**Background**

Plants that move crates between stores and assembly cells want a compact automated guided vehicle. It carries its load on a flat deck and finds its way by laser, without tracks in the floor. The operator runs its own fleet and pays for every repair, so worn parts must be quick to reach.

**Goals**

- Carry 180 kg, including standard 600 × 400 mm crates.
- On level floor, stay upright in any stop with the load's centre 150 mm ahead of or behind the middle and 200 mm above the deck.
- Travel laden at 1.4 m/s and climb 5 % ramps.
- Keep traction over dips and humps of 10 mm, and cross 8 mm sills.
- Work 8 hours on a charge and return to the charger unaided.
- See at least 200° around the front, and stop from full speed within 2 m of detecting an obstacle.
- Change a drive wheel in 20 minutes with hand tools, without opening the electrical compartment.

**Constraints**

- At most 750 mm long and 530 mm wide, with the deck at most 330 mm above the floor; at most 90 kg.
- Turn on the spot in a 900 mm aisle.
- Fit the site's chargers: two flat contacts, 98 and 123 mm above the floor, 58 V and 23 A. The vehicle may arrive up to 10 mm too deep. Its own contacts must be dead away from the charger.
- Dry indoor floors, IP20. Driverless truck safety to ISO 3691-4.
- 300 vehicles a year. Selling price at most €14,000; special tooling for the maker's own parts at most €40,000 in all.
- The maker has cutting, forming, machining, welding and electrical assembly, with outside suppliers for castings, mouldings, extrusions, gears, heat treatment and coating.

# The design

**What 180 kg asks of a small vehicle**

I allow 78 kg for the vehicle, so the floor carries 258 kg, or 2,530 N. A 5 % ramp takes 126 N, rolling at 2 % takes 51 N, and accelerating at 0.5 m/s² takes 129 N. Braking at 1 m/s² down that ramp needs 258 + 126 = 384 N through the drive wheels. Grip decides the layout before motor power does.

The crate sets the deck: 624 × 434 mm, on a body of 630 × 440 mm. With bumpers the vehicle is 664 × 474 mm.

**Wheels at mid-length**

Two driven wheels near the tail and a single caster in front would stand on any floor without suspension. With the axle 100 mm from the tail, though, the nose sweeps a circle of more than 1.1 m, too wide for the aisle. Driven wheels at mid-length and four casters turn within 762 mm. The price is six wheels that must share an uneven floor.

Sprung drive wheels are the usual answer. At a friction of 0.6, 384 N of braking needs 640 N on the two wheels. Springs give that empty as well, when the vehicle weighs only 765 N, so the casters would keep about 125 N between them.

I use rockers instead. On each side a swing plate carries the drive wheel and the front caster, and pivots 150 mm ahead of the axle. A rear rocker carries the rear caster, and its fork presses on a 16 mm roller on the swing plate. The load itself presses the drive wheels down, and they bear about a third of it. Travel is 3° each way, which moves the wheel 11.5 mm against the line of the casters. Rubber buffers end it.

The plates are 12 mm thick before facing. The swing plates are S235. The rear rockers are S355, because the hard roller presses on their milled fork with about 670 N when the load stands far aft. Each rocker turns in two bronze bushes on a 12 mm pin.

**Gears that reach into the wheel**

Half of 530 mm is 265 mm. A 119 mm motor, a 50 mm wheel and about 36 mm for bumper, cover and clearances leave 60 mm for a reducer. A bought two-stage planetary head is nearer 100 mm. So I build a shorter one that reaches into the wheel rim, and the two motors lie end to end with 6 mm between them.

Two stages with a 27-tooth sun, three 24-tooth planets and one common 75-tooth ring give 3.78² = 14.27. At 3,000 rpm the 140 mm wheel turns at 210 rpm, or 1.54 m/s.

- Needed: (126 + 51 + 129) N × 0.07 m / 2 = 10.7 N·m per wheel.
- Given: 1.27 N·m × 14.27 × 0.92 = 16.7 N·m, which I rate at 16.5, and about 49 N·m peak.
- Holding: the 0.6 N·m motor brake gives 8.6 N·m per wheel, against 4.4 N·m on the ramp.

At peak, each tooth of the second sun carries about 320 N over a 10 mm face, roughly 100 MPa in bending. Case-hardened 16MnCr5 endures about 430 MPa there, and on its flanks about 1,300 MPa against some 750. The ring is 42CrMo4, heat-treated before its teeth are broached. Two thin-section ball bearings, rated 3.4 kN each, sit either side of the tyre's middle plane, so the wheel load does not overhang them. Housing and rim are turned from 6061 aluminium. The rubber tyre is cured onto the rim, keyed in two grooves.

**A frame from flat plate**

Front and rear floors of 6 mm plate leave a bay for the motors. Two upright rails and a bridge plate join them. Tenons in slots locate most of the plates, so welding needs a flat table, clamps and a gauge block in each pivot fork. If one drive wheel takes its whole side on a hump, the rail on that side sees about 60 N·m; its 20 × 6 mm section over the motor then carries 150 MPa, without help from the bridge.

Four posts stand nearly over the rocker pivots and carry the 3 mm deck, with beams and bearers under its span. The load therefore goes almost straight down.

**Covers without moulds**

Moulded covers would be lighter to handle, but one tool for a part this large would take most or all of the €40,000. The covers are laser-cut steel, mostly 1.5 mm thick, bent, welded and coated. Front and rear covers stay on in normal service, and a separate panel hides each wheel. A side panel above it covers the electronics. The main special tooling left is the tyre mould, the bumper channel's extrusion die and the broaches for ring gear and carrier.

**One scanner in a slot**

A 49 mm slot runs round the nose. Its back wall falls away toward the sides, and the scanner sees about 235°. The same scanner navigates and guards. A certified safety scanner costs several thousand euros, which the price may not carry, and this choice leaves a shortfall that I list below.

Pressure-sensitive edges guard both ends. In reverse, where only the edge guards, a safety relay holds the wheels to 0.08 m/s.

**Power, contacts and cables**

The bought battery gives 51.2 V × 23 Ah = 1,178 Wh. Two brass blades at the charger's heights slide 12 mm against springs. A contactor and a diode keep them dead away from the charger.

Servo drivers sit on the bridge above the motors, with computer, radio and control board on a tray over them. Motor leads flex only as far as grommets in the bulkhead. Power runs in the left duct and the stop circuit in the right. Speaker and fan leads have loops, so a side panel can be laid aside.

**Assembly and repair**

The frame is welded, its pivot lugs are reamed in line, and it is coated. Each drive is built on the bench with both rockers, lifted into the lugs and pinned. Electrics, battery, beams and end covers follow from above, then the side panels from the sides, and the deck last.

With the vehicle jacked up, a drive wheel comes off sideways after two panel screws and four wheel screws. Casters unscrew from below. The battery is slower: deck, bearers, rear beam and strap must come off first. It ages too, so the need for quick reach is missed here, and deck and rear beam must be redrawn to let it out by itself.

**Check against the brief**

- Payload 180 kg: not shown with these casters. The worst caster sees about 970 N, when the rear ones are about to lift, against its rating of 100 kg (981 N). That leaves almost no margin for shocks. Stronger casters with wheels as large must be found for the same 82 mm height.
- Crate 600 × 400 mm: met, on 624 × 434 mm. Heavy crate feet at the front corners, which overhang the slot, are to be tested.
- Load 150 mm off centre: met on the controlled ramp, with a limit of about 165 mm. To be tested in an emergency stop on the spring brakes. Motor brakes of 1.3 N·m would allow only 115 mm, by my estimate, so I take 0.6 N·m: 8.6 N·m per wheel still holds the ramp and, with 51 N of rolling, slows 258 kg at 1.15 m/s². Per m/s², 180 kg at 500 mm and 78 kg at about 170 mm take 103 N·m, or 58 mm of the load's 1,766 N. The extra 0.15 m/s² therefore takes 9 mm from the 165 mm. The gears' loss of 8 % brakes as well: it adds 0.08 m/s², takes another 5 mm and leaves about 151 mm. Brakes that grip harder than about 0.62 N·m would miss the 150 mm, so their real torque must be measured. As a holding rating is normally a minimum, an upper limit must also be agreed with the supplier. Down a 5 % ramp these brakes, without the gears' help, slow the vehicle at only 0.66 m/s². The control therefore descends at 0.8 m/s at most, where such a stop needs 0.85 m of the 1 m field. Braking down a 5 % ramp, the limit is about 140 mm. A load on the very end of the deck starts to tip the vehicle at about 75 kg at the nose and 50 kg at the tail. The rockers' buffers stop it first, at about 3°. Only a heavier load tips it on over the casters, towards a skid under each end. It hangs 18 mm above the floor, because casters in a 10 mm dip lower it by 11 mm and the foot of a 5 % ramp takes another 4 mm. So near the casters, it touches only at a tilt of about 11°, or about 20° with the casters swung outward. Whether it does so before the load slides, and then holds the vehicle, is to be tested.
- Speed: met, 1.54 m/s.
- 5 % ramp: met, 10.7 of 16.5 N·m.
- Dips and humps of 10 mm: met for the drive wheels, 11.5 mm each way. On a twisted floor one caster can lift, because the rockers of both sides hang on one stiff frame.
- Sills of 8 mm: missed from standstill. The front casters need about 750 N of push, and grip at 0.6 gives about 490 N. With a run-up, to be tested; after a stop at a sill, the control must back off to take one, a function that isn't in the model yet.
- 8 hours: open even with a new battery, as 1,178 Wh / 140 W = 8.4 h leaves only 5 % on an estimated draw. An aged one will fall short. For 8 hours at 80 % of its capacity, the battery must hold 140 W × 8 h / 0.8 = 1,400 Wh. It has no room to grow, so denser cells must be found for the same case, and the 140 W are still to be measured.
- Return to the charger: provided for; docking is to be tested.
- View of 200°: met, about 235°.
- Stop within 2 m: met by calculation. Reaction 0.25 m and braking 1.19 m become 1.73 m with margins, inside a 1.8 m field. It needs a dry floor.
- Wheel change in 20 minutes: to be tested. Without opening the electrical compartment: met. One panel over wheel and electronics would bare both, and the vehicle would have to be switched off first. So the panel is split at 152 mm, level with the arch's roof, and its lower part frees the wheel alone. The gaps left round the arch are at most 11 mm wide, too narrow for a finger.
- Size: met, 664 × 474 mm, deck at 300 mm.
- Mass of 90 kg: met by estimate, 75 to 78 kg.
- 900 mm aisle: met for width, 762 mm. The torque for the turn is open, as explained below.
- Charger: met, with 12 mm of give and dead blades.
- IP20: to be tested.
- ISO 3691-4: missed. The scanner is not certified for detecting people, so a certified one must take its place, with slot and price worked out for it. The model still lacks the stronger casters, the backing off at sills, the denser cells, the battery's quicker way out and this scanner, and all five hold up its release.
- Price and tooling: not costed. Both must be worked out for 300 vehicles a year before release. Flat-plate frame, bent covers, passive rockers and the single scanner serve them.

One more point stays open: a laden turn on the spot may briefly need more than the rated 16.5 N·m while the casters swing round, and grip at 0.6 passes only about 17 N·m per wheel. The torque it needs must be worked out before the turn in the aisle can be relied on.

design.py (build123d, millimetres) builds the pieces and their assembly, and ends with product, the parts list, where each made piece names the folder of its shop programs. Its other words: bodies: what moves as one, the first standing still; joins: how the copies of a body hold; joints: a tree, each at 0 in the pose drawn; stops: copies that meet at the end of a range; loops: pins that close a linkage; couples: gears, screws, belts and cables; rolls: how it runs on the floor; springs: their two ends; cables: drawn only; order: each copy with the way it comes from, and how far; show: about six seconds of the product at work; along: threaded on before the wire is fixed; carries: the load of its use; yearly: how many are made in a year; spec: the ratings, loads, sizes and flows of such a product; drives: what moves each axis; tools: tool points with their payload. Part 1 of 4:

FILE: design.py
"""Compact laser-navigation AGV: two planetary wheel drives and four casters on equalised rockers, welded steel frame and covers.

x runs from the nose to the tail, y from the robot's left to its right, z up from the floor.
"""
import math
from functools import cache

from build123d import *


# ---- Body and deck
HALF_L, HALF_W, CORNER_R, HEIGHT = 315, 220, 45, 300
DECK_T, DECK_INSET = 3, 3
TOP_Z = HEIGHT - DECK_T
POST_X, POST_Y, POST_PITCH = 137, 160, 22  # two deck screws over each post
RIM_SCREWS = [(293, -98), (293, 98), (185, -199), (185, 199)]  # of the rear half

# ---- Covers
SKIN_T, SKIN_BEND = 1.5, 1
SEAM_X, SEAM_GAP = 86, 0.8
SKIRT_Z, SKIRT_X, HEM_Z = 63, 125, 82  # the skirt beside the wheels hangs below the hem
RIM_T, RIM_W, RIM_ROUND = 4, 32, 2  # thick enough for an M4 thread
COVER_HOLE, BRACKET_FLOAT = 6.5, 3  # play under the screw heads takes up the welded sizes
PANEL_SCREW_X, LOW_SCREW_Z, HIGH_SCREW_Z, COVER_SCREW_X = 80, 112, 248.5, (120, 205)
PANEL_LIP = 16  # under the deck
TAB_L, TAB_H, TAB_EDGE = 32, 21, 8  # panel tab
GRILLE_Z, GRILLE_HOLE, GRILLE_STEP, GRILLE_RINGS = 198.5, 4, 7.3, (6, 10, 16, 22, 26)
SLOT_Z, SLOT_H, SLOT_X, SLOT_SPLAY = 187, 49, -135, 26
SLOT_T, SLOT_ROUND = 2, 1.5
BROW_X, BROW_Z = -165, SLOT_Z + SLOT_H + SLOT_T  # the brow is butt-welded to the skin and ground flush
SLOT_BACK_X, SLOT_LAND, LEDGE_X, LEDGE_HOLE = -212, 4.5, -185, (-197, 30)  # behind the scanner
SCANNER_X, SCANNER_GAP = -249, 56
BUTTON_Z, BUTTON_PITCH, BUTTON_HOLE = 265.5, 98, 22.2
PORT_X, PORT_Z, PORT_D, PORT_CAP = -233.5, 146, 8, (10, 1)  # the plugged round hole in each side of the front cover
SLIT_Z, SLIT_Y, SLIT_L, SLIT_W = 135, 10, 10, 1.5
STOP_X, STOP_Z, STOP_HOLE = 178, 203.5, 22.3
POCKET_L, POCKET_H, POCKET_DEPTH, BUTT_SEAM = 73, 55, 18, 0.2
ANTENNA_X, ANTENNA_Z, ANTENNA_PITCH, ANTENNA_SIZE, ANTENNA_HOLE = 158.5, 265.5, 104, (115, 23, 10), 12  # the hole passes an SMA plug
RECESS_W, RECESS_H, RECESS_Z = 94, 48, 201.5
SOCKET_Y, SOCKET_RISE, SOCKET_FLANGE, SOCKET_PITCH, SOCKET_HOLE = 22, 1.5, 30, 23, 22.5
GASKET_T, CAP_SKIRT, CAP_TIP, BAYONET_D, BAYONET_Z = 1, 3, 4, 3, 7
SOCKET_DEPTH, SOCKET_PLUG = 20, (16, 14, 16)  # behind the flange: the socket's body, then its angled plug
ARROWS, ARROW_R, ARROW_ARC, ARROW_W, ARROW_HEAD = 3, 12.5, 70, 1.2, 2.2  # raised on the stop buttons' heads
BLADE_Z, BLADE_PITCH, BLADE_W, BLADE_T, BLADE_OUT, BLADE_R = 110.5, 25, 28, 7, 14, 1.5
WINDOW_W, WINDOW_H, WINDOW_R, WINDOW_GAP = 49, 18, 3, 1  # round each blade's insulator

# ---- Safety edges
EDGE_X, EDGE_Z, EDGE_OUT, EDGE_NOSE, EDGE_H = 145, 72, 17, 7, 16
EDGE_PLUG = (9, 1)  # seals each end of the switching chamber
CHANNEL_H, CHANNEL_D, CHANNEL_T, CHANNEL_MOUTH = 18, 7.5, 1.5, 9
FOOT_PLAY = 0.4  # on every face of the rubber's foot, so that it slides round the corners of the coated channel
BAND_INSET, BAND_T, BAND_X, BAND_R = 5, 4, 141, 47  # carries the channel
CHANNEL_SCREW_X, CHANNEL_SCREW_Y, CHANNEL_HOLE = (165, 250), (-120, 0, 120), 4
STEP_W, STEP_T, STEP_Y = 18, 3, 216  # closes the end of the skirt; it stops inside the line on which the edges are fed in

# ---- Frame
PLATE_T, FLOOR_Z, FLOOR_INSET, BAY_X = 6, 82, 3, 78
FLOOR_TOP = FLOOR_Z + PLATE_T
RAIL_Y, RAIL_X, RAIL_END_H, ARCH_X, ARCH_Z = 102, 150, 16, 44, 120
BRIDGE_Z, BRIDGE_X, BRIDGE_Y, EAR_X, EAR_Y = 140, (-100, 54), 147, 100, 100.5
BRIDGE_TOP = BRIDGE_Z + PLATE_T
TENON_L, TENON_H, TENON_PLAY = 20, 5, 0.2  # tenons in slots locate the plates for welding
RAIL_FOOT_X, RAIL_HEAD_X, BULKHEAD_X, BULKHEAD_FOOT_Y = 112, 32, -87, 54
WELL_Z, WELL_Y, WELL_NOTCH = 152, 217, (206, 125)  # the wheel arches, notched for the cover brackets
PAN_T, PAN_Z, PAN_X, PAN_Y, PAN_FLANGE, PAN_SCREW = 2.5, 25, 74, 118, 106, (98, 75)  # under the motors
SKID_X, SKID_Z, SKID_L, SKID_R = 280, 18, 40, 12  # a 10 mm dip lowers it by 11 mm, the foot of a 5 % ramp takes 4 mm more
POST_L, POST_W, POST_THREAD, POST_FOOT_PITCH = 20, 40, 12, 26
BEAM_H, BEAM_SCREW_DROP, BEAM_HOLES, BEAM_HOLE_PITCH = 40, (11, 31), 3, 60
BEARER_X, BEARER_Y, BEARER_H, BEARER_TIP, LAP_DEPTH = 278, 128, 35, 14, 20  # under the deck
LAP_PLAY = 0.5  # in laser-cut slots and holes that take another piece
BEAM_X = POST_X - (POST_L + PLATE_T) / 2
BRACKET_T, BRACKET_H, BRACKET_FOOT, BRACKET_SCREW, BRACKET_CUT = 2, 35, 27, (42, 18), (8, 15)
BRACKET_X = (PANEL_SCREW_X + COVER_SCREW_X[1]) / 2
LEAD_HOLE, GROMMET_HOLE, GROMMET_BORE = (168, -178), 20, 14  # plugs pass through
MOTOR_LEAD_Z, MOTOR_LEAD_D = 114, 6
FOOT_Y, FOOT_W, FOOT_LEG = 98, 30, 20  # the covers stand on the floor under the deck's rim screws
CASTER_X, CASTER_Y, CASTER_D, CASTER_TRAIL, CASTER_W = 230, 134, 64, 20, 44
CASTER_PLATE, CASTER_PITCH, CASTER_RACE, CASTER_WEB, CASTER_AXLE = (74, 74, 6), (56, 56), 56, 8, 10
CASTER_DISH, CASTER_HEAD, CASTER_PLAY = 3, (18, 2), 0.2  # each twin turns by itself, so the caster swivels without scrubbing

# ---- Wheel and suspension; a drive's own z runs outward from the motor's face
WHEEL_D, TYRE_W, TYRE_Y, TYRE_R, RIM_D, HUB_D = 140, 50, 204, 4, 118, 60
GROOVES, GROOVE_DEPTH, GROOVE_MOUTH, GROOVE_END, GROOVE_L = 30, 1.5, 4.5, 1.5, 23
AXLE_Z = WHEEL_D / 2
# On each side the swing plate carries the drive wheel and the front caster; the rear rocker carries the rear caster, and its fork holds
# a roller on the swing plate. The body stands on both pairs of pivots, under its posts. The rated load may stand 190 mm off centre
# (165 mm ahead on the braking ramp), and wherever it stands the drive wheels bear about a third of the weight
MOTOR_Y, ARM_T, ARM_R, PIVOT_X, PIVOT_Z = 122, 10, 49, 150, 53
SWING = 3  # degrees each way: the wheel moves 11.5 mm against the line of the casters
ARM_SKIM, MOTOR_FACE, GEAR_FACE, SEAT_LEAD = 1, 84, 102, 0.4  # both sides of the plate are faced round the hub
ROCKER_T, ROCKER_Y = ARM_T + 2 * ARM_SKIM, MOTOR_Y + ARM_T / 2
REAR_ROCKER_Y = 2 * CASTER_Y - ROCKER_Y  # it lies just outside the swing plate
BACK_X, BACK_Z, KNEE, NECK_X, BEAK_X, BEAK_Z, BEAK_BEVEL = 71, 74, (162, 29), (164, 190), 255, 110, 14  # of both rockers
HEEL_R, HEEL_REACH, HEEL_ANGLE = 8, 64, 43  # the ear on the swing plate's hub that carries the roller
ROLLER_D, ROLLER_W, ROLLER_WASHER, ROLLER_STUD = 16, 11, (11, 0.6), (6, 16, 8)  # KR16; its stud's diameter, length and thread
JAW_L, JAW_T, JAW_RUN, JAW_PLAY = 14, (5, 18), 9, 0.3  # the fork's lower and upper jaw, and the roller's room in all between them
FORK_GAP = ROLLER_D + JAW_PLAY
HOOK_X, HOOK_Z, HOOK_HEEL = 53, (61, 134), (78, 34)  # the rear rocker's nose rises between ring gear and wheel arch
HATCH, THROAT = 84, (60, 18)  # the floors' openings round each caster's seat and each rocker's neck
BOSS_D, BOSS_COLLAR, BOSS_Z, PIVOT_D, PIVOT_PLAY = 28, 32, (-8, 32), 12, 0.25
LUG_W, LUG_DROP = 36, 21  # each pivot lug runs on below its pin for the keeper
BUSH_D, BUSH_L, BUSH_FLANGE, BUSH_T = 18, 12, 24, 3  # ISO 2795, in an H7 bore
FORK_Y = (MOTOR_Y + BOSS_Z[0] - BUSH_T - PIVOT_PLAY, MOTOR_Y + BOSS_Z[1] + BUSH_T + PIVOT_PLAY)
LUGS_Y, PIN_GRIP = (FORK_Y[0] - PLATE_T / 2, FORK_Y[1] + PLATE_T / 2), FORK_Y[1] - FORK_Y[0] + 2 * PLATE_T
KEEPER_T, KEEPER_SIZE, KEEPER_SCREW, PIN_SLOT, PIN_END, PIN_HEAD = 3, (16, 32), (13, 10), 2, 2.5, 5
BUFFER_D, BUFFER_STUD, BUMP_L, BUMP_AT, REBOUND_L, REBOUND_Y = 20, 6, 8, (40, 123), 15, 147
REBOUND_Z = FLOOR_TOP + REBOUND_L + round((CASTER_X + BUFFER_D / 2 - PIVOT_X) * math.sin(math.radians(SWING)) - 0.25, 1)
REBOUND_LEG, REBOUND_TOE, REBOUND_BEAM = 14, 8, 20  # the arch over each front hatch
TYRE_RIB, TYRE_RIB_PITCH = (1.5, 6), 18  # the rubber keys into two grooves of the rim

# ---- Servo motor, 60 mm flange
MOTOR_W, MOTOR_FLANGE_T, MOTOR_SPIGOT, MOTOR_PCD = 60, 6.5, 50, 70
STATOR_L, BRAKE_L, ENCODER_L = 66, 31, 22
SHAFT_D, SHAFT_L, SHOULDER_D, SHOULDER_Z = 14, 30, 17, 4
KEY_W, KEY_L, KEY_Z, KEY_DEPTH, KEYWAY_R = 5, 12, 11.5, 3, 9.3  # DIN 6885
SHAFT_THREAD, SUN_CAP_D, SUN_CAP_T = 12.5, 17, 2  # DIN 332 centre hole M5; a cap on it clamps the sun
O_RING, GLAND_W, GLAND_DEPTH = (54, 1.5), 2.5, 1.2  # in the swing plate, under the motor's flat flange

# ---- Two planetary stages in one fixed ring
MODULE, PRESSURE, BACKLASH, SUN_TEETH, PLANET_TEETH, PLANETS = 1, 20, 0.06, 27, 24, 3
RING_TEETH = SUN_TEETH + 2 * PLANET_TEETH
ORBIT = MODULE * (SUN_TEETH + PLANET_TEETH) / 2
STAGE = 1 + RING_TEETH / SUN_TEETH
GEAR_W, GEAR_GAP, WASHER_T, WASHER_D, WASHER_BORE = 10, 0.2, 1, 72, 31
SHIM_D, SHIM_T, SUN_GAP = 14, 0.3, 1.2  # a hard shim between planet and carrier; the gap beyond each sun
CARRIER_D, CARRIER_T = 68, 6  # the pins are pressed in flush with its back
STUB_D, STUB_FLATS, SUN_BORE = 24, 22, 18  # the suns' hubs
PLANET_BORE, PLANET_PIN, PLANET_PIN_L, PIN_MOUTH = 12, 8, 16, 8.6  # HK0810 on an ISO 8734 pin
RING_SPIGOT, RING_SPIGOT_L, RING_RECESS, RING_PCD, RING_SCREWS = 82, 1.7, 2, 90, 6
RECESS_FLOOR, RING_Z = ARM_T - RING_RECESS, ARM_T - RING_SPIGOT_L
STAGE1_Z = RECESS_FLOOR + WASHER_T + GEAR_GAP
CARRIER_Z = STAGE1_Z + GEAR_W + GEAR_GAP + SHIM_T
STAGE2_Z = CARRIER_Z + CARRIER_T + WASHER_T + GEAR_GAP
OUTPUT_Z = STAGE2_Z + GEAR_W + GEAR_GAP + SHIM_T
SUN1_END, SUN2_END, SUN_CAP_END = CARRIER_Z - SUN_GAP, OUTPUT_Z - SUN_GAP, SHAFT_L + 0.5 + SUN_CAP_T
RING_L = OUTPUT_Z + RING_SPIGOT_L - RING_Z
BEARING_BORE, BEARING_D, BEARING_W, BEARING_BALL, BEARING_BALLS = 40, 52, 7, 3, 28  # 6808
SLEEVE_D, SLEEVE_L, SEAL_D, SEAL_W, ABUTMENT_D, ABUTMENT_L = 45, 7, 55, 6, 42.5, 2.6
END_FLOAT = 0.15  # the rib between the outer rings is so much shorter than the sleeve: nothing preloads the balls
BEARING_Z = [OUTPUT_Z + CARRIER_T + ABUTMENT_L + k * (BEARING_W + SLEEVE_L) for k in (0, 1)]
SEAL_Z = BEARING_Z[1] + BEARING_W
DISC_Z = SEAL_Z + SLEEVE_L
HOUSING_FLANGE, HOUSING_NECK, HOUSING_NECK_L, HOUSING_NOSE, HOUSING_RIB, HOUSING_ROOM = 11, 80, 16, 66, 49, 72
RIM_BORE, HUB_RISE, PILOT_D, PILOT_L, WHEEL_PCD, DOWEL_D, DOWEL_L = 104, 1, 10, 8, 27, 4, 12
WHEEL_THREAD = 14
TYRE_Z = TYRE_Y - MOTOR_Y - TYRE_W
HUB_Z = TYRE_Z + TYRE_W + HUB_RISE
PRESS_FIT, PIN_FIT, SLIP_FIT, SPIGOT_PLAY, LEAD_IN = 0.03, 0.02, 0.03, 0.1, 0.5  # on the diameter, but the lead-in on the radius
BEARING_FIT, CUP_FIT = 0.01, 0.015  # k5 under the ball bearings, N6 round the needle cups

# ---- Electrics and what carries them
SHEET_T, SHEET_BEND = 2, 2  # brackets, tray and wheel arches
SCANNER_W, SCANNER_HEAD, SCANNER_TOP = 50, 40, 190
SCANNER_Z, SCANNER_HEAD_H, SCANNER_PITCH, STAND_W, STAND_FOOT, STAND_PITCH = 155, 36, 40, 78, 24, (30, 104)
BATTERY_X, BATTERY_SIZE, BATTERY_PLAY, TRAY_LIP, HANDLE_X, HANDLE = 157, (198, 190, 164), 2, 22, 145, (18, 136, 38, 8)
STRAP_X, STRAP_W, STRAP_T, STRAP_Y, STRAP_SCREW_Y = 174, 30, 3, 118, 109
FOAM_L, FOAM_T, FOAM_SQUEEZE = 170, 8, 2.5  # between strap and battery
BATTERY_Z, STRAP_SPAN, STRAP_H = FLOOR_TOP + SHEET_T, BATTERY_SIZE[1] + BATTERY_PLAY, BATTERY_SIZE[2] + FOAM_T - FOAM_SQUEEZE
BLOCK_W, BLOCK_H, BLOCK_L, NOSE_L, BLOCK_SCREW = 64, 50, 34, 2.5, (297, 22)  # the contacts' insulator
BLADE_SINK, BLADE_SCREW_Y, BLADE_THREAD = 5, 9, 11
BLADE_STROKE, BLADE_PLAY, BLADE_POCKET_R = 12, 0.8, 2.6  # the blades give way as far as the face of the edge's channel
SPRING_D, SPRING_WIRE, SPRING_COILS, SPRING_L, SPRING_FREE, SPRING_HOLE = 6, 0.7, 15, 27, 35, 6.4  # 9 N on each blade, 22 N pressed home
FERRULE_D, FERRULE_PLAY, FERRULE_FLANGE, FERRULE_L = 7, 0.2, (10, 1.5), BLOCK_L - BLADE_SINK  # two guide each blade and stop it
LUG_T, LUG_REACH, LUG_AXIS = 1, 21.8, 2.8  # M4 ring terminal for 6 mm2
DRIVER_AT, DRIVER_SIZE, DRIVER_PITCH, FOOT_T = (-40, 62), (76, 118, 33), (50, 109), 3
RESISTOR_X, RESISTOR_SIZE, RESISTOR_PITCH = 29, (40, 135, 20), 150
PILLAR_X, PILLAR_Y, PILLAR_L = (-91, 47), 114, 50
SHELF_Z = BRIDGE_TOP + PILLAR_L
SHELF_T, SHELF_SPAN, SHELF_Y, SHELF_LIP = 2.5, (-104, 54), 168, 16  # electronics tray
SHELF_TOP = SHELF_Z + SHELF_T
BOARD_X, BOARD_SIZE, BOARD_R, BOARD_PITCH, BOARD_HOLE, BOARD_LIFT = -24, (140, 96, 1.6), 3, (130, 86), 3.2, 10
COMPUTER_AT, COMPUTER_SIZE, COMPUTER_PITCH = (-15, -105), (110, 104, 44), (80, 95)
RADIO_AT, RADIO_SIZE, RADIO_PITCH = (-15, 115), (90, 84, 26), (60, 75)
DUCT_Y, DUCT_SIZE, DUCT_WALL, DUCT_PITCH = 134, (150, 25, 40), 1.2, 12.5  # on the bridge, lids up
P_CLIP_D, P_CLIP_W, P_CLIP_T, P_CLIP_SCREW, P_CLIP_THREAD, P_CLIP_Z = 12, 10, 1.2, 14, 8, 174  # on the inner face of each post
DIN_X, DIN_L, DIN_SCREW_Y, DIN_W, DIN_H, DIN_CROWN = -178, 180, 70, 35, 15, 27  # EN 60715 top hat
DIN_WIDTHS = {"precharge": 12.5, "fuse": 18, "drive": 36, "terminal": 18, "converter": 53}
DIN_DEVICE = (90, 45, 42, 58)  # length, nose length, shoulder height, nose height
PERCH_X, PERCH_W, PERCH_T, PERCH_Y, PERCH_Z, PERCH_SCREW = 245, 40, 3, (97, 180, 205), 118, (11, 195)  # a rail bracket over each rear rocker
SHORT_RAIL_L, SHORT_RAIL_PITCH = 80, 60
SHORT_RAIL_Y, SHORT_RAIL_Z = PERCH_Y[0] + SHORT_RAIL_L / 2, PERCH_Z + PERCH_T
SAFETY_W, SAFETY_CASE, CHARGE_W = 45, (99, 70, 90, 114.5), 36
DIODE_AT, DIODE_SIZE, DIODE_PITCH, DIODE_FLANGE, DIODE_TERMINALS = (289, -160), (25, 38, 12), 30, 2, (12.7, 15)  # SOT-227
END_CLAMP, END_CLAMP_W, DIN_BARB = (44, 30, 16, 28), 6, 0.8
PORT_RISE, PORT_L, AERIAL_Y, CABLE_BEND = 14, 8, 15, 3.5
SCANNER_PORTS, SCANNER_PORT_Z, STOP_PORT = (-16, 0, 16), 176, (-7, 12)
COMPUTER_PORTS, RADIO_PORTS = (-35, -21, -7, 7, 21), (-20, 0)
DRIVER_PORTS = {"encoder": -32, "brake": -16, "motor": 0, "supply": 16, "CAN": 32}  # on each driver's front
DRIVER_BACK_PORTS = {"chopper": (-40, PORT_RISE), "speed": (-8, 26), "stop": (8, 26)}  # y and height on its back
PLUGS = {"left driver": (-62, -29), "scanner": (-62, -17), "supply": (-62, 17.5), "right driver": (-62, 30),
         "mode": (-18, -18), "power": (-18, 0), "reset": (-18, 18), "computer": (-40, -41), "radio": (-40, 41), "fan": (40, 41),
         "charge": (62, -30), "battery": (62, 9), "relay": (62, 28)}  # on the board
SPEAKER_W, SPEAKER_PITCH, FAN_W, FAN_T, FAN_PITCH, GUARD_T = 78, 63, 80, 25, 71.5, 1

# ---- Standard parts, by thread size
PITCH = {3: 0.5, 4: 0.7, 5: 0.8, 6: 1}
CLEAR = {3: 3.4, 4: 4.5, 5: 5.5, 6: 6.6}
CAP_HEAD = {3: (5.5, 2.5), 4: (7, 3), 5: (8.5, 4), 6: (10, 5)}  # ISO 4762: head, key
PAN_HEAD = {3: (5.6, 2.4), 4: (8, 3.1), 5: (9.5, 3.7)}  # ISO 7045: head, height
BUTTON_HEAD = {3: (5.7, 1.65, 2), 5: (9.5, 2.75, 3)}  # ISO 7380: head, height, key
FLAT_HEAD = {3: 6.72, 4: 8.4, 5: 9.3, 6: 13.44}  # ISO 7046 for M4 and M5, ISO 10642 for M3 and M6
CLINCH = {3: (4.2, 6.3, 1.5), 4: (5.4, 7.9, 2), 5: (6.4, 8.7, 2)}  # hole, body, height

UP, DOWN = (Align.CENTER, Align.CENTER, Align.MIN), (Align.CENTER, Align.CENTER, Align.MAX)
SIDES = (-1, 1)


# ================================================================ Patterns and sketches
def grid(pitch_x, pitch_y, at=(0, 0)):
    return [(at[0] + i * pitch_x / 2, at[1] + j * pitch_y / 2) for i in SIDES for j in SIDES]


def circle_of(diameter, count, start=0):
    return [polar(diameter / 2, math.radians(start + 360 * k / count)) for k in range(count)]


def polar(radius, angle):
    return radius * math.cos(angle), radius * math.sin(angle)


def tangent_from(point, radius, way):
    """Where a line from a point touches a circle about the origin, on one side or the other."""
    return polar(radius, math.atan2(point[1], point[0]) + way * math.acos(radius / math.hypot(*point)))


def both_sides(points):
    return [(x, side * y) for side in SIDES for x, y in points]


def both_ends(points):
    return [(end * x, end * y) for end in SIDES for x, y in points]


POST_SCREWS, POST_FEET = (both_sides([(POST_X, POST_Y + k * pitch / 2) for k in SIDES]) for pitch in (POST_PITCH, POST_FOOT_PITCH))
PERCH_SCREWS = both_sides([(PERCH_X + k * PERCH_SCREW[0], PERCH_SCREW[1]) for k in SIDES])
PERCH_FEET, PERCH_THREADS = [(k * PERCH_SCREW[0], PERCH_SCREW[1]) for k in SIDES], [(0, SHORT_RAIL_Y + k * SHORT_RAIL_PITCH / 2) for k in SIDES]
DIODE_SCREWS = [(DIODE_AT[0], DIODE_AT[1] + k * DIODE_PITCH / 2) for k in SIDES]
BRACKET_SCREWS = both_sides([(BRACKET_X + k * BRACKET_SCREW[0], HALF_W - SKIN_T - BRACKET_SCREW[1]) for k in SIDES])
STAND_SCREWS = grid(*STAND_PITCH, (SCANNER_X, 0))
DIN_SCREWS = both_sides([(DIN_X, DIN_SCREW_Y)])
STRAP_SCREWS = both_sides([(STRAP_X, STRAP_SCREW_Y)])
DRIVER_SCREWS = both_sides(grid(*DRIVER_PITCH, DRIVER_AT))
PILLARS = both_sides([(x, PILLAR_Y) for x in PILLAR_X])
BUMP_STOPS, REBOUND_STOPS = both_sides([BUMP_AT]), both_sides([(-CASTER_X, REBOUND_Y)])
PAN_SCREWS, KEEPER_SCREWS, RESISTOR_SCREWS = both_sides([PAN_SCREW]), both_sides([KEEPER_SCREW]), both_sides([(RESISTOR_X, RESISTOR_PITCH / 2)])
LUG_THREADS = [(y, -x) for x, y in KEEPER_SCREWS]
SEAT_THREADS = grid(*CASTER_PITCH) + [(0, REBOUND_Y - CASTER_Y)]
MOTOR_LEADS_Y = [MOTOR_Y - depth for depth in (STATOR_L + BRAKE_L + ENCODER_L / 2, STATOR_L + BRAKE_L / 2, STATOR_L - 12)]
BOARD_SCREWS = grid(*BOARD_PITCH, (BOARD_X, 0))
UNIT_SCREWS = grid(*COMPUTER_PITCH, COMPUTER_AT) + grid(*RADIO_PITCH, RADIO_AT)
SOCKET_SCREWS = both_ends([(SOCKET_Y + x, y) for x, y in grid(SOCKET_PITCH, SOCKET_PITCH)])
MOTOR_SCREWS = circle_of(MOTOR_PCD, 4, 45)
HOUSING_SCREWS, RING_DOWEL_AT = circle_of(RING_PCD, RING_SCREWS, 180 / RING_SCREWS), (-RING_PCD / 2, 0)
PLANET_PINS = circle_of(2 * ORBIT, PLANETS)
WHEEL_SCREWS = circle_of(WHEEL_PCD, 4)
DOWEL_AT, ROLLER_AT = polar(WHEEL_PCD / 2, math.radians(45)), polar(HEEL_REACH, math.radians(HEEL_ANGLE))
BLADES_Z = [BLADE_Z + k * BLADE_PITCH / 2 for k in SIDES]


def channel_screws(inset):
    """The seven screws of the rear edge channel, on a face that lies inset from the body: (point, outward)."""
    sides = [((x, side * (HALF_W - inset), EDGE_Z), (0, side, 0)) for side in SIDES for x in CHANNEL_SCREW_X]
    return sides + [((HALF_L - inset, y, EDGE_Z), (1, 0, 0)) for y in CHANNEL_SCREW_Y]


def facing(origin, normal=(0, 0, 1), x_dir=None):
    return Plane(origin, x_dir=x_dir, z_dir=normal).location


def plan(inset, start=None, width=None, end=1, radius=None):
    """The body's outline, inset; with start, only what lies beyond it at that end; with width, only a band."""
    with BuildSketch() as outline:
        RectangleRounded(2 * (HALF_L - inset), 2 * (HALF_W - inset), radius or CORNER_R - inset)
        if width:
            offset(amount=-width, mode=Mode.SUBTRACT)
        if start:
            with Locations((end * (start + HALF_L), 0)):
                Rectangle(2 * HALF_L, 4 * HALF_W, mode=Mode.INTERSECT)
    return outline.sketch


def bent_strip(line, thickness, radius):
    """The section of a sheet that is bent along a centre line, with the inside radius given."""
    points = [Vector(*p) for p in line]
    ways = [(b - a).normalized() for a, b in zip(points, points[1:])]
    normals = [Vector(-w.Y, w.X) for w in ways]
    mitres = [(a + b) / (1 + a.dot(b)) * thickness / 2 for a, b in zip(normals[:1] + normals, normals + normals[-1:])]
    with BuildSketch() as strip:
        Polygon(*[p - m for p, m in zip(points, mitres)], *[p + m for p, m in zip(points, mitres)][::-1], align=None)
        for point, mitre, before, after in zip(points[1:], mitres[1:], ways, ways[1:]):
            inward = math.copysign(1, before.cross(after).Z)
            fillet(strip.vertices().sort_by_distance(point + mitre * inward)[0], radius)
            fillet(strip.vertices().sort_by_distance(point - mitre * inward)[0], radius + thickness)
    return strip.sketch


def hat(width, height, span, thickness):
    """The section of a hat bracket that stands on y = 0: inside width and height, span over its feet."""
    x, low, high = (width + thickness) / 2, thickness / 2, height + thickness / 2
    return bent_strip([(-span / 2, low), (-x, low), (-x, high), (x, high), (x, low), (span / 2, low)], thickness, thickness)


def contour(steps, bore=False, lead=LEAD_IN):
    """The (radius, z) line of a stepped shaft or bore from (diameter, from, to) steps; edges that stand out get a lead-in."""
    line, way = [], -1 if bore else 1
    for k, (diameter, z0, z1) in enumerate(steps):
        r = diameter / 2
        first = lead and (k == 0 or way * (diameter - steps[k - 1][0]) > 2 * lead)
        last = lead and (k == len(steps) - 1 or way * (diameter - steps[k + 1][0]) > 2 * lead)
        line += [(r - way * lead, z0), (r, z0 + lead)] if first else [(r, z0)]
        line += [(r, z1 - lead), (r - way * lead, z1)] if last else [(r, z1)]
    return line


def half_section(outside, inside=None):
    """The face between an outer and an inner (radius, z) line, ready to revolve about z."""
    inside = inside or [(0, outside[0][1]), (0, outside[-1][1])]
    with BuildSketch(Plane.XZ) as section:
        Polygon(*outside, *inside[::-1], align=None)
    return section.sketch


def tooth_angle(teeth, radius, backlash):
    """Half the angle that an involute tooth takes up at a radius."""
    pressure = math.radians(PRESSURE)
    roll = math.acos(min(1, teeth * MODULE / 2 * math.cos(pressure) / radius))
    return (math.pi * MODULE / 2 - backlash) / (teeth * MODULE) + math.tan(pressure) - pressure - math.tan(roll) + roll


@cache
def gear(teeth, addendum=1, dedendum=1.25, backlash=BACKLASH, phase=0):
    """An involute outline with a tooth on +x, turned by phase pitches."""
    root, tip, pitch = (teeth / 2 - dedendum) * MODULE, (teeth / 2 + addendum) * MODULE, 2 * math.pi / teeth
    base = max(root, teeth * MODULE / 2 * math.cos(math.radians(PRESSURE)))
    radii = [base + (tip - base) * k / 4 for k in range(5)]
    with BuildSketch() as outline:
        with BuildLine():
            for middle in [(k + phase) * pitch for k in range(teeth)]:
                rise, fall = ([polar(r, middle + way * tooth_angle(teeth, r, backlash)) for r in radii] for way in SIDES)
                foot = tooth_angle(teeth, base, backlash)
                Spline(*rise)
                ThreePointArc(rise[-1], polar(tip, middle), fall[-1])
                Spline(*fall)
                ThreePointArc(polar(root, middle + foot), polar(root, middle + pitch / 2), polar(root, middle + pitch - foot))
                if base > root:
                    Line(polar(root, middle - foot), rise[0])
                    Line(fall[0], polar(root, middle + foot))
        make_face()
    return outline.sketch


def holes(points, diameter):
    """Round holes in the sketch that is being drawn."""
    with Locations(*points):
        Circle(diameter / 2, mode=Mode.SUBTRACT)


def tube(outside, bore, length):
    with BuildPart() as piece:
        with BuildSketch():
            Circle(outside / 2)
            holes([(0, 0)], bore)
        extrude(amount=length)
    return piece.part


def tenons(points):
    """Tenons on level edges of the sketch that is being drawn."""
    with Locations(*points):
        Rectangle(TENON_L, 2 * TENON_H)


def mortises(points, thickness=PLATE_T, rotation=0):
    """Slots for the tenons of a plate, in the sketch that is being drawn."""
    with Locations(*points):
        Rectangle(TENON_L + TENON_PLAY, thickness + TENON_PLAY, rotation=rotation, mode=Mode.SUBTRACT)


# ================================================================ Deck and covers
def make_deck():
    with BuildPart() as deck:
        extrude(plan(DECK_INSET), amount=DECK_T)
        for size, points in ((5, POST_SCREWS), (4, RIM_SCREWS)):
            with Locations(*[(x, y, DECK_T) for x, y in both_ends(points)]):
                CounterSinkHole(CLEAR[size] / 2, FLAT_HEAD[size] / 2, counter_sink_angle=90)
    return deck.part


def skin(end):
    """The wrapper of a cover, with its skirt and screw holes."""
    with BuildPart() as wrapper:
        with Locations((0, 0, SKIRT_Z)):
            add(extrude(plan(0, SEAM_X, SKIN_T, end), amount=TOP_Z - RIM_T - SKIRT_Z, dir=(0, 0, 1), mode=Mode.PRIVATE))
        with BuildSketch(Plane.XZ):
            with Locations((end * (SKIRT_X + HALF_L / 2), HEM_Z / 2)):
                Rectangle(HALF_L, HEM_Z)
            with Locations(*[(end * x, LOW_SCREW_Z) for x in COVER_SCREW_X]):
                Circle(COVER_HOLE / 2)
        extrude(amount=HALF_W, both=True, mode=Mode.SUBTRACT)
    return wrapper.part


def make_front_skin():
    with BuildPart() as cover:
        add(skin(-1))
        with BuildSketch(Plane.XZ):
            with Locations((SLOT_X - HALF_L / 2, SLOT_Z + SLOT_H / 2)):
                Rectangle(HALF_L, SLOT_H + 2 * SLOT_T)
            with Locations((BROW_X, BROW_Z)):
                Rectangle(HALF_L, HEIGHT, align=(Align.MAX, Align.MIN))
            with Locations((PORT_X, PORT_Z)):
                Circle(PORT_D / 2)
        extrude(amount=HALF_W, both=True, mode=Mode.SUBTRACT)
        with BuildSketch(Plane.YZ.offset(-HALF_L)):
            with Locations(*[(side * SLIT_Y, SLIT_Z) for side in SIDES]):
                SlotOverall(SLIT_L, SLIT_W)
        extrude(amount=SKIN_T, mode=Mode.SUBTRACT)
    return cover.part


def make_front_brow():
    with BuildPart() as brow:
        with BuildSketch(Plane.XY.offset(BROW_Z)):
            add(plan(0, -BROW_X, SKIN_T, end=-1))
        extrude(amount=TOP_Z - RIM_T - BROW_Z)
        with BuildSketch(Plane.YZ.offset(-HALF_L)):
            with Locations((0, BUTTON_Z)), GridLocations(BUTTON_PITCH, 0, 3, 1):
                Circle(BUTTON_HOLE / 2)
        extrude(amount=SKIN_T, mode=Mode.SUBTRACT)
    return brow.part


def make_rear_skin():
    with BuildPart() as cover:
        add(skin(1))
        with BuildSketch(Plane.XZ):
            with Locations((STOP_X, STOP_Z)):
                SlotOverall(POCKET_L, POCKET_H)
            with Locations((ANTENNA_X, ANTENNA_Z)):
                Circle(ANTENNA_HOLE / 2)
                with GridLocations(ANTENNA_PITCH, 0, 2, 1):
                    Circle(CLINCH[3][0] / 2)
        extrude(amount=HALF_W, both=True, mode=Mode.SUBTRACT)
        with BuildSketch(Plane.YZ.offset(HALF_L)):
            with Locations((0, RECESS_Z)):
                RectangleRounded(RECESS_W, RECESS_H, SKIN_T)
            with Locations(*[(0, z) for z in BLADES_Z]):
                RectangleRounded(WINDOW_W, WINDOW_H, WINDOW_R)
        extrude(amount=-SKIN_T, mode=Mode.SUBTRACT)
    return cover.part


def outer_edges(part):
    """The top edges of a plate that run along the body's outline."""
    def on_outline(point):
        x, y = max(abs(point.X) - HALF_L + CORNER_R, 0), max(abs(point.Y) - HALF_W + CORNER_R, 0)
        return math.isclose(math.hypot(x, y), CORNER_R, abs_tol=0.01)

    return [e for e in part.edges().group_by(Axis.Z)[-1] if on_outline(e.position_at(0.5))]


def make_cover_rim():
    with BuildPart() as rim:
        with BuildSketch():
            add(plan(0, SEAM_X, RIM_W))
            holes(RIM_SCREWS, 4)
        extrude(amount=RIM_T)
        fillet(outer_edges(rim.part), RIM_ROUND)
    return rim.part


def slot_plate():
    with BuildPart() as plate:
        with BuildSketch():
            add(plan(0, -SLOT_X, end=-1))
        extrude(amount=SLOT_T)
        fillet(outer_edges(plate.part), SLOT_ROUND)
        land = (SLOT_X + SLOT_LAND, HALF_W - SKIN_T)  # the back edge follows the splayed wall
        ledge = (LEDGE_X, land[1] - (land[0] - LEDGE_X) / math.tan(math.radians(SLOT_SPLAY)))
        with BuildSketch():
            with Locations((SLOT_X, 0)):
                Rectangle(SLOT_LAND, 2 * land[1], align=(Align.MIN, Align.CENTER))
        extrude(amount=SLOT_T)
        with BuildSketch():
            Polygon(*both_sides([ledge])[::-1], *both_sides([land]), align=None)
            with Locations(*both_sides([LEDGE_HOLE])):
                Circle(CLEAR[6] / 2)  # screws hold the plate here while its edge is milled
        extrude(amount=SLOT_T, mode=Mode.SUBTRACT)
    return plate.part


def make_slot_roof():
    return slot_plate()


def make_slot_floor():
    with BuildPart() as floor:
        add(slot_plate())
        with BuildSketch():
            with Locations((SCANNER_X, 0)):
                RectangleRounded(SCANNER_GAP, SCANNER_GAP, SLOT_T)
        extrude(amount=SLOT_T, mode=Mode.SUBTRACT)
    return floor.part


def make_slot_wall():
    splay = math.radians(SLOT_SPLAY)
    tip = (SLOT_X + SKIN_T / 2 * math.cos(splay), HALF_W - SKIN_T - SKIN_T / 2 * math.sin(splay))
    knee_x = SLOT_BACK_X + SKIN_T / 2
    knee = (knee_x, tip[1] - (tip[0] - knee_x) / math.tan(splay))
    with BuildPart() as wall:
        extrude(bent_strip([(tip[0], -tip[1]), (knee[0], -knee[1]), knee, tip], SKIN_T, SKIN_T), amount=SLOT_H, dir=(0, 0, 1))
    return wall.part


def make_stop_pocket_wall():
    with BuildPart() as wall:
        with BuildSketch():
            SlotOverall(POCKET_L + 2 * SKIN_T, POCKET_H + 2 * SKIN_T)
            SlotOverall(POCKET_L, POCKET_H, mode=Mode.SUBTRACT)
            with Locations((0, POCKET_H / 2)):
                Rectangle(BUTT_SEAM, 4 * SKIN_T, mode=Mode.SUBTRACT)  # welded shut
        extrude(amount=POCKET_DEPTH - SKIN_T)
    return wall.part


def make_stop_pocket_base():
    with BuildPart() as base:
        with BuildSketch():
            SlotOverall(POCKET_L + 6 * SKIN_T, POCKET_H + 6 * SKIN_T)
            holes([(0, 0)], STOP_HOLE)
        extrude(amount=-SKIN_T)
    return base.part


def make_socket_pocket():
    with BuildPart() as pocket:
        for plane, span, width in ((Plane.XZ, RECESS_W, RECESS_H), (Plane.YZ, RECESS_H, RECESS_W)):
            x, rim, low = (span + SKIN_T) / 2, POCKET_DEPTH - SKIN_T, -SKIN_T / 2
            with BuildSketch(plane):
                add(bent_strip([(-x, rim), (-x, low), (x, low), (x, rim)], SKIN_T, SKIN_BEND))
            extrude(amount=width / 2 - SKIN_BEND, both=True)
        with Locations((0, SOCKET_RISE)):
            with GridLocations(2 * SOCKET_Y, 0, 2, 1):
                Hole(SOCKET_HOLE / 2)
            with Locations(*SOCKET_SCREWS):
                Hole(CLINCH[3][0] / 2)
    return pocket.part


def make_panel_tab():
    with BuildPart() as tab:
        with BuildSketch():
            with Locations((TAB_L / 2 - TAB_EDGE, 0)):
                RectangleRounded(TAB_L, TAB_H, 2)
            holes([(0, 0)], CLINCH[5][0])
        extrude(amount=-SKIN_T)
    return tab.part


def make_cover_foot():
    middle = BRACKET_T / 2
    with BuildPart() as foot:
        with BuildSketch(Plane.XZ):
            add(bent_strip([(-FOOT_LEG, middle), (-middle, middle), (-middle, FOOT_LEG)], BRACKET_T, SHEET_BEND))
        extrude(amount=FOOT_W / 2, both=True)
    return foot.part


def make_side_panel():
    middle, top = HALF_W - SKIN_T / 2, TOP_Z - SKIN_T / 2
    with BuildPart() as panel:
        with BuildSketch(Plane.YZ):
            add(bent_strip([(middle, WELL_Z + SEAM_GAP), (middle, top), (HALF_W - PANEL_LIP, top)], SKIN_T, SKIN_BEND))
        extrude(amount=SEAM_X - SEAM_GAP, both=True)
        with BuildSketch(Plane.XZ):
            with Locations(*[(k * PANEL_SCREW_X, HIGH_SCREW_Z) for k in SIDES]):
                Circle(COVER_HOLE / 2)
            with Locations((0, GRILLE_Z)):
                Circle(GRILLE_HOLE / 2)
                for ring, count in enumerate(GRILLE_RINGS, 1):
                    with PolarLocations(ring * GRILLE_STEP, count):
                        Circle(GRILLE_HOLE / 2)
        extrude(amount=-HALF_W, mode=Mode.SUBTRACT)
    return panel.part


def make_wheel_panel():
    """It ends level with the wheel arch's roof, so that it bares the wheel alone."""
    with BuildPart() as panel:
        with Locations((0, HALF_W, SKIRT_Z)):
            Box(2 * (SEAM_X - SEAM_GAP), SKIN_T, WELL_Z - SKIRT_Z, align=(Align.CENTER, Align.MAX, Align.MIN))
        with BuildSketch(Plane.XZ):
            with Locations(*[(k * PANEL_SCREW_X, LOW_SCREW_Z) for k in SIDES]):
                Circle(COVER_HOLE / 2)
        extrude(amount=-HALF_W, mode=Mode.SUBTRACT)
    return panel.part


def make_cover_bracket():
    half, middle = COVER_SCREW_X[1] - BRACKET_X + TAB_EDGE, BRACKET_T / 2
    with BuildPart() as bracket:
        with BuildSketch(Plane.YZ):
            add(bent_strip([(-BRACKET_FOOT, middle), (-middle, middle), (-middle, BRACKET_H)], BRACKET_T, SHEET_BEND))
        extrude(amount=half, both=True)
        with BuildSketch(Plane.XZ):
            with Locations(*[(k * (x - BRACKET_X), LOW_SCREW_Z - FLOOR_TOP) for k in SIDES for x in COVER_SCREW_X]):
                Circle(CLINCH[5][0] / 2)
        extrude(amount=BRACKET_T, mode=Mode.SUBTRACT)
        with BuildSketch():
            with Locations(*[(k * BRACKET_SCREW[0], -BRACKET_SCREW[1]) for k in SIDES]):
                SlotOverall(CLEAR[5] + BRACKET_FLOAT, CLEAR[5], rotation=90)
            with Locations(*[(k * half, -BRACKET_FOOT) for k in SIDES]):
                RectangleRounded(2 * BRACKET_CUT[0], 2 * BRACKET_CUT[1], BRACKET_T)  # clears the tyre
        extrude(amount=BRACKET_T, mode=Mode.SUBTRACT)
    return bracket.part


# ================================================================ Safety edges
def edge_path():
    """The line of the rear channel's back."""
    x, y = HALF_L - BAND_INSET, HALF_W - BAND_INSET
    with BuildLine() as path:
        FilletPolyline((EDGE_X, -y, EDGE_Z), (x, -y, EDGE_Z), (x, y, EDGE_Z), (EDGE_X, y, EDGE_Z), radius=BAND_R)
    return path.wire()


EDGE_START = Plane((EDGE_X, BAND_INSET - HALF_W, EDGE_Z), x_dir=(0, -1, 0), z_dir=(-1, 0, 0))
CHANNEL_HALF = [(0, CHANNEL_H / 2), (CHANNEL_D, CHANNEL_H / 2), (CHANNEL_D, CHANNEL_MOUTH / 2), (CHANNEL_D - CHANNEL_T, CHANNEL_MOUTH / 2),
                (CHANNEL_D - CHANNEL_T, CHANNEL_H / 2 - CHANNEL_T), (CHANNEL_T, CHANNEL_H / 2 - CHANNEL_T)]
CHANNEL_SECTION = [(u, -v) for u, v in CHANNEL_HALF] + CHANNEL_HALF[::-1]


def make_edge_channel():
    with BuildPart() as channel:
        with BuildSketch(EDGE_START):
            Polygon(*CHANNEL_SECTION, align=None)
        sweep(path=edge_path())
        with Locations(*[facing(*screw) for screw in channel_screws(BAND_INSET)]):
            Cylinder(CHANNEL_HOLE / 2, 2 * CHANNEL_T, align=UP, mode=Mode.SUBTRACT)
    return channel.part


def make_safety_edge():
    nose, back = BAND_INSET + EDGE_OUT - EDGE_NOSE, CHANNEL_D + FOOT_PLAY
    with BuildPart() as edge:
        with BuildSketch(EDGE_START):
            Polygon((back, -EDGE_H / 2), (nose, -EDGE_NOSE), (nose, EDGE_NOSE), (back, EDGE_H / 2), align=None)
            with Locations((nose, 0)):
                Circle(EDGE_NOSE)
            with Locations((CHANNEL_D / 2, 0)):
                Rectangle(CHANNEL_D - 2 * (CHANNEL_T + FOOT_PLAY), CHANNEL_H - 2 * (CHANNEL_T + FOOT_PLAY))  # the foot
            with Locations((CHANNEL_D - CHANNEL_T / 2, 0)):
                Rectangle(2 * CHANNEL_T, CHANNEL_MOUTH - 2 * FOOT_PLAY)
            with Locations((CHANNEL_T, 0)):
                Rectangle(4, 7, mode=Mode.SUBTRACT)  # clears the screw heads
        sweep(path=edge_path())
        with Locations(*[facing((EDGE_X, side * (HALF_W + EDGE_OUT - EDGE_NOSE), EDGE_Z), (-1, 0, 0)) for side in SIDES]):
            Cylinder(EDGE_PLUG[0] / 2, EDGE_PLUG[1], align=UP)
    return edge.part


# ================================================================ Frame
def floor_plan(rocker_y):
    """The rear floor's outline and the holes that both floors have."""
    with BuildSketch() as floor:
        add(plan(FLOOR_INSET, BAY_X))
        mortises(both_sides([(RAIL_FOOT_X, RAIL_Y + PLATE_T / 2)]))
        holes(POST_FEET, CLEAR[6])
        holes(BRACKET_SCREWS + PAN_SCREWS, 5)
        holes([LEAD_HOLE], GROMMET_HOLE)
        mortises(both_sides([(PIVOT_X, y) for y in LUGS_Y]))
        mortises([(SKID_X, 0)])
        with Locations(*both_sides([(CASTER_X, CASTER_Y)])):
            RectangleRounded(HATCH, HATCH, PLATE_T, mode=Mode.SUBTRACT)
        with Locations(*both_sides([(CASTER_X - HATCH / 2, rocker_y)])):
            RectangleRounded(*THROAT, PLATE_T / 2, mode=Mode.SUBTRACT)
    return floor.sketch


def make_front_floor():
    with BuildPart() as floor:
        with BuildSketch():
            add(floor_plan(ROCKER_Y), rotation=180)
            holes(STAND_SCREWS + DIN_SCREWS, 4)
            mortises(both_sides([(BULKHEAD_X, BULKHEAD_FOOT_Y)]), rotation=90)
            with Locations(*REBOUND_STOPS):
                Rectangle(HATCH + 2 * REBOUND_TOE + TENON_PLAY, PLATE_T + TENON_PLAY, mode=Mode.SUBTRACT)  # takes a rebound stand's toes
        extrude(amount=PLATE_T)
    return floor.part

def make_rear_floor():
    with BuildPart() as floor:
        with BuildSketch():
            add(floor_plan(REAR_ROCKER_Y))
            holes(STRAP_SCREWS, 6)
            holes(PERCH_SCREWS, 5)
            holes(DIODE_SCREWS, 4)
            holes(both_sides([BLOCK_SCREW]), CLEAR[5])
        extrude(amount=PLATE_T)
    return floor.part


def make_rail():
    height = BRIDGE_Z - FLOOR_TOP
    with BuildPart() as rail:
        with BuildSketch():
            Polygon((-RAIL_X, 0), (RAIL_X, 0), (RAIL_X, RAIL_END_H), (EAR_X, height), (-EAR_X, height), (-RAIL_X, RAIL_END_H), align=None)
            tenons([(end * x, y) for end in SIDES for x, y in ((RAIL_FOOT_X, 0), (RAIL_HEAD_X, height))])
            RectangleRounded(2 * ARCH_X, 2 * (ARCH_Z - FLOOR_TOP), 10, mode=Mode.SUBTRACT)  # over the motor
        extrude(amount=PLATE_T / 2, both=True)
    return rail.part


def make_bulkhead():
    """It spaces the rails, shuts the front of the motor bay and holds the motors' leads."""
    with BuildPart() as bulkhead:
        with BuildSketch():
            Rectangle(2 * RAIL_Y, BRIDGE_Z - FLOOR_TOP, align=(Align.CENTER, Align.MIN))
            tenons(both_ends([(BULKHEAD_FOOT_Y, 0)]))
            holes([(side * y, MOTOR_LEAD_Z - FLOOR_TOP) for side in SIDES for y in MOTOR_LEADS_Y], GROMMET_HOLE)
        extrude(amount=PLATE_T / 2, both=True)
    return bulkhead.part


def make_bridge():
    front, back = BRIDGE_X
    half = [(front, BRIDGE_Y), (EAR_X, BRIDGE_Y), (EAR_X, EAR_Y), (back, EAR_Y)]
    with BuildPart() as bridge:
        with BuildSketch() as outline:
            Polygon(*[(x, -y) for x, y in half], *half[::-1], align=None)
            fillet(outline.vertices(), PLATE_T / 2)
            mortises(grid(2 * RAIL_HEAD_X, 2 * RAIL_Y + PLATE_T))
            holes(DRIVER_SCREWS + PILLARS + RESISTOR_SCREWS, 4)
            holes(BUMP_STOPS, 6)
        extrude(amount=PLATE_T)
    return bridge.part


def make_wheel_arch():
    """The right one; with rail, bridge and wheel panel it walls the tyre off from the electrics."""
    x, roof, start = BAY_X - SHEET_T / 2, WELL_Z + SHEET_T / 2, BRIDGE_Y + SHEET_T + SHEET_BEND
    with BuildPart() as arch:
        with BuildSketch(Plane.XZ.offset(-WELL_Y)):
            add(bent_strip([(-x, FLOOR_Z), (-x, roof), (x, roof), (x, FLOOR_Z)], SHEET_T, SHEET_BEND))
        extrude(amount=WELL_Y - RAIL_Y - PLATE_T)
        with BuildSketch(Plane.YZ):
            with Locations((start, BRIDGE_Z)):
                Rectangle(HALF_W, HEIGHT, align=(Align.MAX, Align.MIN))
            with Locations(WELL_NOTCH):
                Rectangle(HALF_W, HEIGHT, align=(Align.MIN, Align.MAX))
        extrude(amount=BAY_X, both=True, mode=Mode.SUBTRACT)
        with BuildSketch(Plane.YZ):
            add(bent_strip([(BRIDGE_Y + SHEET_T / 2, BRIDGE_Z), (BRIDGE_Y + SHEET_T / 2, roof), (WELL_Y, roof)], SHEET_T, SHEET_BEND))
        extrude(amount=BAY_X - SHEET_T - SHEET_BEND, both=True)
    return arch.part


def make_belly_pan():
    half = [(PAN_X, PAN_Z + PAN_T / 2), (PAN_X, FLOOR_Z - PAN_T / 2), (PAN_FLANGE, FLOOR_Z - PAN_T / 2)]
    with BuildPart() as pan:
        with BuildSketch(Plane.XZ):
            add(bent_strip([(-x, z) for x, z in half[::-1]] + half, PAN_T, PAN_T))
        extrude(amount=PAN_Y, both=True)
        with Locations(*both_ends(PAN_SCREWS)):
            Hole(CLEAR[5] / 2)
    return pan.part


def make_pivot_lug():
    rise = FLOOR_Z - PIVOT_Z
    with BuildPart() as lug:
        with BuildSketch() as outline:
            with Locations((0, rise)):
                Rectangle(LUG_W, rise + LUG_DROP, align=(Align.CENTER, Align.MAX))
            fillet(outline.vertices().group_by(Axis.Y)[0], PLATE_T)
            tenons([(0, rise)])
            holes([(0, 0)], PIVOT_D)
            holes(LUG_THREADS, 4)
        extrude(amount=PLATE_T / 2, both=True)
    return lug.part


def make_rebound_stand():
    """It bridges a front hatch, and the rebound pad on the caster's seat meets its arch."""
    arch = REBOUND_Z - FLOOR_TOP
    with BuildPart() as stand:
        with BuildSketch() as outline:
            Rectangle(HATCH + 2 * REBOUND_LEG, arch + REBOUND_BEAM, align=(Align.CENTER, Align.MIN))
            chamfer(outline.vertices().group_by(Axis.Y)[-1], REBOUND_LEG)
            Rectangle(HATCH + 2 * REBOUND_TOE, 2 * TENON_H)
            RectangleRounded(HATCH, 2 * arch, PLATE_T, mode=Mode.SUBTRACT)
        extrude(amount=PLATE_T / 2, both=True)
    return stand.part


def make_edge_band():
    with BuildPart() as band:
        with BuildSketch(Plane.XY.offset(SKIRT_Z)):
            add(plan(BAND_INSET, BAND_X, BAND_T, radius=BAND_R))
        extrude(amount=FLOOR_Z - SKIRT_Z)
        with Locations(*[facing(*screw) for screw in channel_screws(BAND_INSET)]):
            Cylinder(3 / 2, 2 * BAND_T, align=DOWN, mode=Mode.SUBTRACT)
    return band.part


def make_step_plate():
    with BuildPart() as step:
        Box(STEP_W, FLOOR_Z - SKIRT_Z, STEP_T, align=DOWN)
    return step.part


def make_skid():
    """It is meant to catch the vehicle when a load on the deck's end tips it over the casters."""
    with BuildPart() as skid:
        with BuildSketch() as outline:
            Rectangle(SKID_L, FLOOR_Z - SKID_Z, align=(Align.CENTER, Align.MAX))
            fillet(outline.vertices().group_by(Axis.Y)[0], SKID_R)
            tenons([(0, 0)])
        extrude(amount=PLATE_T / 2, both=True)
    return skid.part


def make_post():
    height = TOP_Z - FLOOR_TOP
    with BuildPart() as post:
        Box(POST_L, POST_W, height, align=UP)
        for size, pitch, end in ((6, POST_FOOT_PITCH, Plane.XY.reverse()), (5, POST_PITCH, Plane.XY.offset(height))):
            with Locations(end), GridLocations(0, pitch, 1, 2):
                Cylinder(size / 2, POST_THREAD, align=DOWN, mode=Mode.SUBTRACT)
                Cylinder((size - PITCH[size]) / 2, POST_THREAD + 4, align=DOWN, mode=Mode.SUBTRACT)
        with BuildSketch(Plane.YZ):
            with Locations(*[(0, height - drop) for drop in BEAM_SCREW_DROP]):
                Circle(5 / 2)
        extrude(amount=POST_L / 2, both=True, mode=Mode.SUBTRACT)
        with Locations(facing((0, -POST_W / 2, P_CLIP_Z + P_CLIP_SCREW - FLOOR_TOP), (0, -1, 0))):
            Cylinder(4 / 2, P_CLIP_THREAD, align=DOWN, mode=Mode.SUBTRACT)
            Cylinder((4 - PITCH[4]) / 2, POST_THREAD, align=DOWN, mode=Mode.SUBTRACT)
    return post.part


def make_deck_beam():
    with BuildPart() as beam:
        with BuildSketch():
            with Locations((0, -BEAM_H / 2)):
                RectangleRounded(2 * POST_Y + POST_W, BEAM_H, 2)
                with GridLocations(BEAM_HOLE_PITCH, 0, BEAM_HOLES, 1):
                    Circle(GROMMET_HOLE / 2, mode=Mode.SUBTRACT)
            holes([(side * POST_Y, -drop) for side in SIDES for drop in BEAM_SCREW_DROP], CLEAR[5])
            with GridLocations(2 * BEARER_Y, 0, 2, 1):
                Rectangle(PLATE_T + LAP_PLAY, 2 * LAP_DEPTH, mode=Mode.SUBTRACT)
        extrude(amount=PLATE_T)
    return beam.part


def make_deck_bearer():
    """It drops into cross laps in both beams and carries the deck's ends."""
    half = [(POST_X, -BEARER_H), (BEARER_X, -BEARER_TIP), (BEARER_X, 0)]
    with BuildPart() as bearer:
        with BuildSketch() as outline:
            Polygon(*half, *[(-x, y) for x, y in half[::-1]], align=None)
            fillet(outline.vertices(), 2)
            with Locations((0, -BEARER_H)), GridLocations(2 * BEAM_X, 0, 2, 1):
                Rectangle(PLATE_T + LAP_PLAY, 2 * (BEARER_H - LAP_DEPTH), mode=Mode.SUBTRACT)
        extrude(amount=PLATE_T / 2, both=True)
    return bearer.part


# ================================================================ Suspension
def caster_end(end):
    """A rocker's corners at its caster, about the wheel's axle: the neck rises through the floor, and the beak lies on the caster's seat."""
    corners = [(BACK_X, BACK_Z), (NECK_X[0], BACK_Z), (NECK_X[0], BEAK_Z - BEAK_BEVEL), (NECK_X[0] + BEAK_BEVEL, BEAK_Z),
               (BEAK_X, BEAK_Z), (BEAK_X, FLOOR_TOP), (NECK_X[1], FLOOR_TOP), (NECK_X[1], BACK_Z), KNEE]
    return [(end * x, z - AXLE_Z) for x, z in corners]


def rocker_outline():
    corners, heel = caster_end(-1), polar(HEEL_REACH * ARM_R / (ARM_R - HEEL_R), math.radians(HEEL_ANGLE))
    with BuildSketch() as outline:
        Polygon(tangent_from(corners[0], ARM_R, -1), *corners, tangent_from(corners[-1], ARM_R, 1),
                tangent_from(heel, ARM_R, -1), heel, tangent_from(heel, ARM_R, 1), align=None)
        fillet([v for v in outline.vertices() if v.X < -ARM_R], PLATE_T / 2)
        fillet(outline.vertices().sort_by_distance(heel)[0], HEEL_R)
        Circle(ARM_R)
        tenons([(-CASTER_X, FLOOR_TOP - AXLE_Z)])
    return outline.sketch


GLAND_D = sum(O_RING)
PLATE_INSIDE = [(MOTOR_FACE / 2, -ARM_SKIM), (MOTOR_FACE / 2, 0),  # 60 mm servo flange: spigot 50, four M5 on 70
                *contour([(MOTOR_SPIGOT, 0, RECESS_FLOOR), (RING_SPIGOT, RECESS_FLOOR, ARM_T)], bore=True, lead=SEAT_LEAD),
                (GEAR_FACE / 2, ARM_T), (GEAR_FACE / 2, ARM_T + ARM_SKIM)]


def make_swing_plate():
    with BuildPart() as plate:
        with BuildSketch(Plane.XY.offset(-ARM_SKIM)):
            add(rocker_outline())
            holes([(-PIVOT_X, PIVOT_Z - AXLE_Z)], BOSS_D + TENON_PLAY)
            holes(MOTOR_SCREWS, 5)
            holes(HOUSING_SCREWS, 4)
            holes([RING_DOWEL_AT], DOWEL_D + SPIGOT_PLAY)
            holes([ROLLER_AT], ROLLER_STUD[0] + SLIP_FIT)
        extrude(amount=ROCKER_T)
        revolve(half_section(PLATE_INSIDE), Axis.Z, mode=Mode.SUBTRACT)
        add(tube(GLAND_D + GLAND_W, GLAND_D - GLAND_W, GLAND_DEPTH), mode=Mode.SUBTRACT)
    return plate.part


def make_right_swing_plate():
    left = make_swing_plate()
    with BuildPart() as plate:
        mirror(left, about=Plane.XZ)
    return plate.part


HEEL_WAY, FORK_WAY = (Vector(*polar(1, math.radians(HEEL_ANGLE + turn))) for turn in (0, 90))
